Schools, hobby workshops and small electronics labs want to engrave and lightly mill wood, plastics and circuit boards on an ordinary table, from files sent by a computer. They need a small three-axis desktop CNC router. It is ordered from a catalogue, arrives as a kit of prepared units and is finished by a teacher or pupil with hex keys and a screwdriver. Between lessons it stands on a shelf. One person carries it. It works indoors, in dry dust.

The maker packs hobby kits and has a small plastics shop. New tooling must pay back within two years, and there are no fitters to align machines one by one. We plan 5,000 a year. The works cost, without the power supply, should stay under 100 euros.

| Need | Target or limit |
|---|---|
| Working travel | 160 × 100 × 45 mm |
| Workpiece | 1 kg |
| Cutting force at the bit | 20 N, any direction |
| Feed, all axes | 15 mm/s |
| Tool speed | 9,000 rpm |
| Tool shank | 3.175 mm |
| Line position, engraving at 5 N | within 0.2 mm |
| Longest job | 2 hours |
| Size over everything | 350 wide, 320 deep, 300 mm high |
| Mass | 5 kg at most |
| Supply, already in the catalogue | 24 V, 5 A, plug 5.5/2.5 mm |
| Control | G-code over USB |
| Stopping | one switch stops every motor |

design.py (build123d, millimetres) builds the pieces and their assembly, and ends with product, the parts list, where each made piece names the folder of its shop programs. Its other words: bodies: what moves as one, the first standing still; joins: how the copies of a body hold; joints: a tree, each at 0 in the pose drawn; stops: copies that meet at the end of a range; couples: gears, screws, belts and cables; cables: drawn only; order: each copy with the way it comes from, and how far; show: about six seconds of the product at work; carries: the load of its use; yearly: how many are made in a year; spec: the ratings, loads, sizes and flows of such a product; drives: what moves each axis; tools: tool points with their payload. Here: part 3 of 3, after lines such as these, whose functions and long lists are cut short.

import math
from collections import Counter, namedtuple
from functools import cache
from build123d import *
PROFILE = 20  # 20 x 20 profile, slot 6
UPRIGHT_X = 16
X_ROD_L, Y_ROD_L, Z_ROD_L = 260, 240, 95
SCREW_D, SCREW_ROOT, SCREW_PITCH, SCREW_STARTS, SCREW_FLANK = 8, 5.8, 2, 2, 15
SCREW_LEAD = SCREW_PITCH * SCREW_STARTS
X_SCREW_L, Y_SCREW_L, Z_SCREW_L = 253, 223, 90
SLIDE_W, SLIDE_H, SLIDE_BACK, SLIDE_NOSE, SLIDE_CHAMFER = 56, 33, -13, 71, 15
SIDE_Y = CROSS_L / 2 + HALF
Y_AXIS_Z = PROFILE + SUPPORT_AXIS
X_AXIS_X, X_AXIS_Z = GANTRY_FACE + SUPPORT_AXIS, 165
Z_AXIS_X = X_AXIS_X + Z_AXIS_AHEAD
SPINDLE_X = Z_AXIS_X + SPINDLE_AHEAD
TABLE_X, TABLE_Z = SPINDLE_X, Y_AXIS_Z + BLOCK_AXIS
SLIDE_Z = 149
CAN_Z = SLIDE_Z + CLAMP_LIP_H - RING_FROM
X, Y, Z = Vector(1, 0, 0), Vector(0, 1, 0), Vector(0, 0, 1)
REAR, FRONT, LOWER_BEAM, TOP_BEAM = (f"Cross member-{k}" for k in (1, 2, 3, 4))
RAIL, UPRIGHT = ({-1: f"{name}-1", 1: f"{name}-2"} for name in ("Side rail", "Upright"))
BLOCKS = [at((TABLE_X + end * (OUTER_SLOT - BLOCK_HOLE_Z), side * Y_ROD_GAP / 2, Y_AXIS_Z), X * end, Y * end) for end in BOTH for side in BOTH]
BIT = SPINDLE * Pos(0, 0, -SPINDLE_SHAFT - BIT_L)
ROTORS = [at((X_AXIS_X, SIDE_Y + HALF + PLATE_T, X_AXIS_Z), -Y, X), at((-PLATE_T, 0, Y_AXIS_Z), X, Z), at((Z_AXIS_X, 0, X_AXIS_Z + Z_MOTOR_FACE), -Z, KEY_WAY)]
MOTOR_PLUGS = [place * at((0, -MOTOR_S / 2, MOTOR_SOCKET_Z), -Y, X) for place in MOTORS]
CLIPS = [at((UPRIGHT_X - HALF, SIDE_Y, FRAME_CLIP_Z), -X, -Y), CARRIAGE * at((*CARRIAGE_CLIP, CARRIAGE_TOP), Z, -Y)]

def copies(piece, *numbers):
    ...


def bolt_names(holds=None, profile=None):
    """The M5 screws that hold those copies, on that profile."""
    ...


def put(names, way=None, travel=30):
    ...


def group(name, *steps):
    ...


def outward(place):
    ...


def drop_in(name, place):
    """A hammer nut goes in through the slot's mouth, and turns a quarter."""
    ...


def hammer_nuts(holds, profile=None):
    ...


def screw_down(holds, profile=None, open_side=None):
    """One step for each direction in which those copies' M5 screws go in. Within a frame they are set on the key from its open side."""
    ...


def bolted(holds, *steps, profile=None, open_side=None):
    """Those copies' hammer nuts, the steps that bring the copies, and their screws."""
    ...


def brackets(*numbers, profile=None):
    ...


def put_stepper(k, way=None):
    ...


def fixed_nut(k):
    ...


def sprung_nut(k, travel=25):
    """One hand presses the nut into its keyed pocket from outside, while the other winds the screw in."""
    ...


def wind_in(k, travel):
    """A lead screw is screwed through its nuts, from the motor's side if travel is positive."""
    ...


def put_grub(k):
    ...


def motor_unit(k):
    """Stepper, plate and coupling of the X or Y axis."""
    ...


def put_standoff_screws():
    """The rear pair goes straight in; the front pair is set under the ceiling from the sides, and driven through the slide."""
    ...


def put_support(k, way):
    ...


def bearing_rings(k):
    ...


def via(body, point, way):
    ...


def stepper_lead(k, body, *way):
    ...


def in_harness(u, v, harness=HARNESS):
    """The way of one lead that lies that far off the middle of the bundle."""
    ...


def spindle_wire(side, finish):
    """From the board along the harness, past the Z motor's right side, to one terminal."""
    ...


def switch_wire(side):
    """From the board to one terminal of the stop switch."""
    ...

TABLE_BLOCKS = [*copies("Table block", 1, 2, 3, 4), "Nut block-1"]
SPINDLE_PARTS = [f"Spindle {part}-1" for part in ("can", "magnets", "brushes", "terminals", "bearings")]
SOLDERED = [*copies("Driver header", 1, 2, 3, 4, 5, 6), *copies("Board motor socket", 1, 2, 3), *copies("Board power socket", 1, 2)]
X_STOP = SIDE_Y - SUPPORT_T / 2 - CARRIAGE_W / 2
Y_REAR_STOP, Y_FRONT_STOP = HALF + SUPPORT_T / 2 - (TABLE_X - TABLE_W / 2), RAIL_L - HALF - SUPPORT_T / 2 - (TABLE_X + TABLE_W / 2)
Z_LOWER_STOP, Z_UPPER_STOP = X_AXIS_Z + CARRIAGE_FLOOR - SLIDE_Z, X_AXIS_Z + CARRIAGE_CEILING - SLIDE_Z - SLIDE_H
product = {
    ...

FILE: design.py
    "joins": [
        *([f"{piece}-{k}", f"Rod support-{s}", "clamp"] for piece, k, s in (("Y rod", 1, 1), ("Y rod", 2, 2), ("Y rod", 1, 3), ("Y rod", 2, 4), ("X rod", 1, 5), ("X rod", 1, 6), ("X rod", 2, 7), ("X rod", 2, 8))),
        # bushes, end bearings and Z rods carry no thrust, and are pressed down to the shoulders of plain seats
        *([f"Ball bush-{k}", seat, "press"] for k, seat in enumerate([*TABLE_BLOCKS[:4], *["Carriage-1"] * 4, *["Slide-1"] * 2], 1)),
        *([name, "Carriage-1", "press"] for name in copies("Z rod", 1, 2)),
        ["Bearing outer ring-1", "Bearing arm-1", "press"],
        ["Bearing outer ring-2", "Pillow block-1", "press"],
        ["Spindle can-1", "Slide-1", "clamp"],
        *([name, "Control board-1", "solder"] for name in SOLDERED),
        # stuck on by its own thermal tape
        *([f"Driver heat sink-{k}", f"Stepper driver-{k}", "glue"] for k in (1, 2, 3)),
        # modules, plugs and receptacles hold by sprung contacts and detents, and pull off by hand
        *([f"Stepper driver-{k}", f"Driver header-{n}", "press"] for k in (1, 2, 3) for n in (2 * k - 1, 2 * k)),
        *([f"Board motor plug-{k}", f"Board motor socket-{k}", "press"] for k in (1, 2, 3)),
        *([f"Stepper plug-{k}", f"Stepper socket-{k}", "press"] for k in (1, 2, 3)),
        *([f"Board power plug-{k}", f"Board power socket-{k}", "press"] for k in (1, 2)),
        *([name, "Spindle terminals-1", "press"] for name in copies("Spade receptacle", 1, 2)),
        *([name, "Stop switch-1", "press"] for name in copies("Spade receptacle", 3, 4)),
        # snaps into its hole
        ["Stop switch-1", "Switch plate-1", "press"],
    ],
    # the ranges run from stop to stop, 166 x 106 x 46; jobs use 160 x 100 x 45 of them
    "joints": [
        {"name": "Y", "type": "slide", "on": "frame", "moves": "table", "at": [TABLE_X, 0, Y_AXIS_Z], "axis": [1, 0, 0], "range": [Y_REAR_STOP, Y_FRONT_STOP]},
        {"name": "X", "type": "slide", "on": "frame", "moves": "carriage", "at": [X_AXIS_X, 0, X_AXIS_Z], "axis": [0, 1, 0], "range": [-X_STOP, X_STOP]},
        {"name": "Z", "type": "slide", "on": "carriage", "moves": "slide", "at": [Z_AXIS_X, 0, SLIDE_Z + SLIDE_H / 2], "axis": [0, 0, 1], "range": [Z_LOWER_STOP, Z_UPPER_STOP]},
        {"name": "spindle", "type": "hinge", "on": "slide", "moves": "cutter", "at": [SPINDLE_X, 0, CAN_Z], "axis": [0, 0, 1]},
        {"name": "X screw", "type": "hinge", "on": "frame", "moves": "X screw", "at": list(ROTORS[0].position), "axis": [0, 1, 0]},
        {"name": "Y screw", "type": "hinge", "on": "frame", "moves": "Y screw", "at": list(ROTORS[1].position), "axis": [1, 0, 0]},
        {"name": "Z screw", "type": "hinge", "on": "carriage", "moves": "Z screw", "at": list(ROTORS[2].position), "axis": [0, 0, 1]},
    ],
    "stops": [
        {"joint": "X", "at": -X_STOP, "between": ["Carriage-1", "Rod support-5"]},
        {"joint": "X", "at": X_STOP, "between": ["Carriage-1", "Rod support-6"]},
        {"joint": "Y", "at": Y_REAR_STOP, "between": ["Table-1", "Rod support-1"]},
        {"joint": "Y", "at": Y_FRONT_STOP, "between": ["Table-1", "Rod support-3"]},
        {"joint": "Z", "at": Z_LOWER_STOP, "between": ["Slide-1", "Carriage-1"]},
        {"joint": "Z", "at": Z_UPPER_STOP, "between": ["Slide-1", "Carriage-1"]},
    ],
    "couples": [{"follows": f"{axis} screw", "drive": axis, "ratio": -360 / SCREW_LEAD, "starts": SCREW_STARTS, "between": [f"{axis} lead screw-1", f"Flange nut-{k}"]} for k, axis in enumerate("XYZ", 1)],
    # in microsteps at 1.3 A a stepper holds 0.18 N m; the screw (52 % efficient) stalls at 147 N one way, and at 115 N the other, where the sprung nut drags
    # the spindle gives 0.02 N m an ampere, and the board holds it to 3.4 A
    "drives": [
        *({"joint": axis, "by": [f"Stepper case-{k}", f"Stepper rotor-{k}"], "rated": 70, "peak": 115, "speed": 15} for k, axis in enumerate("XYZ", 1)),
        {"joint": "spindle", "by": ["Spindle can-1", "Spindle armature-1"], "rated": 0.05, "peak": 0.065, "speed": 54000},
    ],
    "tools": [{"on": "V bit-1", "at": list(BIT.position), "payload_kg": 0}, {"on": "Table-1", "at": [TABLE_X, 0, TABLE_Z + PROFILE], "payload_kg": 1}],
    "carries": [{"on": ["Table-1"], "newtons": 30}],
    # 24 V, 5 A: external brick -> jack J1 -> fuse F1 (5 A) -> socket and two wires of 0.75 mm2 -> switch SW1 at the front, which stops all four motors; 3.8 A running, 4.7 A at most
    #   controller U1 watches the 24 V behind SW1, and ends the job when it falls
    #   X, Y, Z steppers, 1.3 A a phase and 0.41 A each from the rail: A4988 modules A1, A2, A3 (2 A) -> sockets J3, J4, J5 -> four-core leads of 0.25 mm2
    #   spindle, 2.5 A: MOSFET Q1 with flywheel diode D1 -> socket J6 -> red and black wires of 0.75 mm2; at a start or a jam, shunt R6 and comparator U4 chop it to 3.4 A
    # 5 V, 0.05 A: regulator U3 from the 24 V, or USB (socket J2, with the ESD array U6), through diodes D3 and D4 -> controller U1, USB bridge U2 and the drivers' logic, which outlive SW1
    # Header J8 takes the user's X, Y and Z limit switches, abort, hold and resume buttons and touch probe; the kit has none of them
    "cables": [
        stepper_lead(1, "frame", via("frame", (-23, 104, 196), (0, 1, -1)), via("frame", (-18, 146, 168), (0.5, 1, -0.2))),
        stepper_lead(2, "frame", via("frame", (-23, 72, 196), (0, 0.4, -1)), via("frame", (-16, 104, 130), (0.4, 0.5, -1)), via("frame", (UPRIGHT_X - 6, SIDE_Y, 85), -Z),
                     via("frame", (UPRIGHT_X - 6, SIDE_Y, 62), -Z), via("frame", (-7, 114, 26), (-0.4, -0.4, -1)), via("frame", (-18, 78, 8), (-0.4, -1, 0))),
        stepper_lead(3, "carriage", via("frame", (-28, 56, 206), (-0.2, 1, -0.2)), *in_harness(0, 0.9), via("carriage", (64, 26, 234), Z),
                     via("carriage", (46, 25, 254), (-1, -0.2, 0.5)), via("carriage", (33, 11, 260), -Y)),
        spindle_wire(-1, "black rubber"),
        spindle_wire(1, "red plastic"),
        switch_wire(-1),
        switch_wire(1),
    ],

    # each hammer nut is started on its screw and comes with its piece, so none lies loose in a slot; it is listed one step ahead
    # supports and blocks are tightened with table or carriage run up against them, which lines up rods and screws
    # the works fits the spindle's receptacles and the switch's board plug, so that the two leads can't be swapped; they are listed with the other leads
    "order": [
        *(group(name, put(bar), *brackets(k, k + 1, profile=bar)) for name, bar, k in (("rear member", REAR, 1), ("front member", FRONT, 3), ("lower beam", LOWER_BEAM, 5), ("top beam", TOP_BEAM, 7))),
        group("right upright", put(UPRIGHT[1]), *hammer_nuts(copies("Corner bracket", 6, 8), UPRIGHT[1])),
        group("gantry", put(UPRIGHT[-1]), *bolted(copies("Corner bracket", 5, 7), put("@top beam", Y), put("@lower beam", Y), profile=UPRIGHT[-1], open_side=X),
              put("@right upright", Y), *screw_down(copies("Corner bracket", 6, 8), UPRIGHT[1], X)),
        group("right rail", put(RAIL[1]), *hammer_nuts(copies("Corner bracket", 2, 4), RAIL[1])),
        *(group(f"block {k}", put(f"Table block-{k}"), put(f"Ball bush-{k}", outward(BLOCKS[k - 1]))) for k in (1, 2, 3, 4)),
        group("nut block", put("Nut block-1"), *fixed_nut(2)),
        group("table", put("Table-1"), *bolted(TABLE_BLOCKS, *(put(f"@block {k}", -Z) for k in (1, 2, 3, 4)), put("@nut block", -Z)), *sprung_nut(2), wind_in(2, Y_SCREW_L),
              put(copies("Y rod", 1, 2), X, Y_ROD_L), *put_support(2, -X), *put_support(1, -X), *put_support(4, X), *put_support(3, X)),
        group("pillow block", put("Pillow block-1"), put(bearing_rings(2), X, 10)),
        group("bearing arm", put("Bearing arm-1"), put(bearing_rings(1), Y, 10)),
        motor_unit(1),
        motor_unit(2),
        group("Z motor", put_stepper(3), put("Coupling-3", -Z), put_grub(5), put(copies("Standoff", 1, 2, 3, 4), -Z, 10)),
        group("slide", put("Slide-1"), put(copies("Ball bush", 9, 10), Z, 35), *fixed_nut(3), put("Clamp nut-1", Y, 12),
              put([*SPINDLE_PARTS, "Spindle armature-1"], Z, 70), put("Clamp bolt-1", X, 45)),
        group("carriage", put("Carriage-1"), put(copies("Ball bush", 5, 6), -Y), put(copies("Ball bush", 7, 8), Y), *fixed_nut(1),
              put("@slide", X, 50), put(copies("Z rod", 1, 2), Z, 100), *sprung_nut(3, 60), wind_in(3, -100), put("@Z motor", Z), *put_standoff_screws(), put_grub(6),
              *sprung_nut(1), wind_in(1, X_SCREW_L), put(copies("X rod", 1, 2), Y, X_ROD_L), *put_support(5, -Y), *put_support(6, Y), *put_support(7, -Y), *put_support(8, Y)),
        group("board", put("Control board-1"), put(SOLDERED, -X, 10), put(copies("Stepper driver", 1, 2, 3), -X, 12), put(copies("Driver heat sink", 1, 2, 3), -X, 10),
              put(bolt_names(["Control board-1"]), -X, 16), put(copies("Board spacer", 1, 2, 3, 4), X, 12)),
        group("switch", put("Switch plate-1"), put("Stop switch-1", X)),
        put(RAIL[-1]), *bolted(copies("Corner bracket", 1, 3), put("@rear member", Y), put("@front member", Y), profile=RAIL[-1], open_side=Z),
        put("@right rail", Y), *screw_down(copies("Corner bracket", 2, 4), RAIL[1], Z),
        *bolted(copies("Rod support", 1, 2, 3, 4), put("@table", Z, 40)),
        *bolted(["Motor plate-2"], put("@motor 2", -X, 40)), put_grub(4),
        *bolted(["Pillow block-1"], put("@pillow block", X)),
        put("@gantry", Z, 60), *brackets(9), *brackets(10),
        *(step for name in copies("Brace", 1, 2) for step in bolted([name], put(name, (X + Z).normalized(), 20))),
        *bolted(copies("Rod support", 5, 6, 7, 8), put("@carriage", X, 120)),
        *bolted(["Motor plate-1"], put("@motor 1", Y, 40)), put_grub(2),
        *bolted(["Bearing arm-1"], put("@bearing arm", -Y)),
        put("Tool holder-1", -Z, 15), put("Set screw M3-2", X, 8), put("V bit-1", -Z, 12), put("Set screw M3-1", -X, 8),
        *bolted(["Switch plate-1"], put("@switch", X)),
        *hammer_nuts(["Control board-1"]), put("@board", -X),
        put([*copies("Board motor plug", 1, 2, 3), *copies("Board power plug", 1, 2)], -X, 12),
        *(put(f"Stepper plug-{k}", outward(MOTOR_PLUGS[k - 1]), 8) for k in (1, 2, 3)),
        put(copies("Spade receptacle", 1, 2), Z, 12), put(copies("Spade receptacle", 3, 4), -X, 12),
        drop_in("Frame clip nut-1", CLIPS[0]), put("Cable clip-1", -X, 12), put("Frame clip screw-1", -X, 16), put("Cable clip-2", Z, 12), put("Carriage clip screw-1", Z, 16),
    ],
    "show": [
        {"move": {"X": -60, "Y": 35, "Z": 10, "spindle": 720}, "seconds": 1.2},
        {"move": {"Z": -20, "spindle": 1440}, "seconds": 0.7},
        {"move": {"X": 60, "spindle": 2880}, "seconds": 1.4, "steady": True},
        {"move": {"Y": -35, "spindle": 3960}, "seconds": 1, "steady": True},
        {"move": {"X": -60, "Y": 35, "spindle": 5400}, "seconds": 1.4, "steady": True},
        {"move": {"Z": 15, "spindle": 6120}, "seconds": 0.7},
        {"move": {"X": 0, "Y": 0, "Z": 0, "spindle": 6480}, "seconds": 1},
    ],
    "spec": {"grams": 4000, "volts": 24, "watts": 120,
             "loads": [*({"on": "Tool holder-1", "newtons": 20, "way": list(way), "at": list(BIT.position)} for way in (X, Y, Z)), *({"joint": axis, "newtons": 150} for axis in "XYZ")]},
}
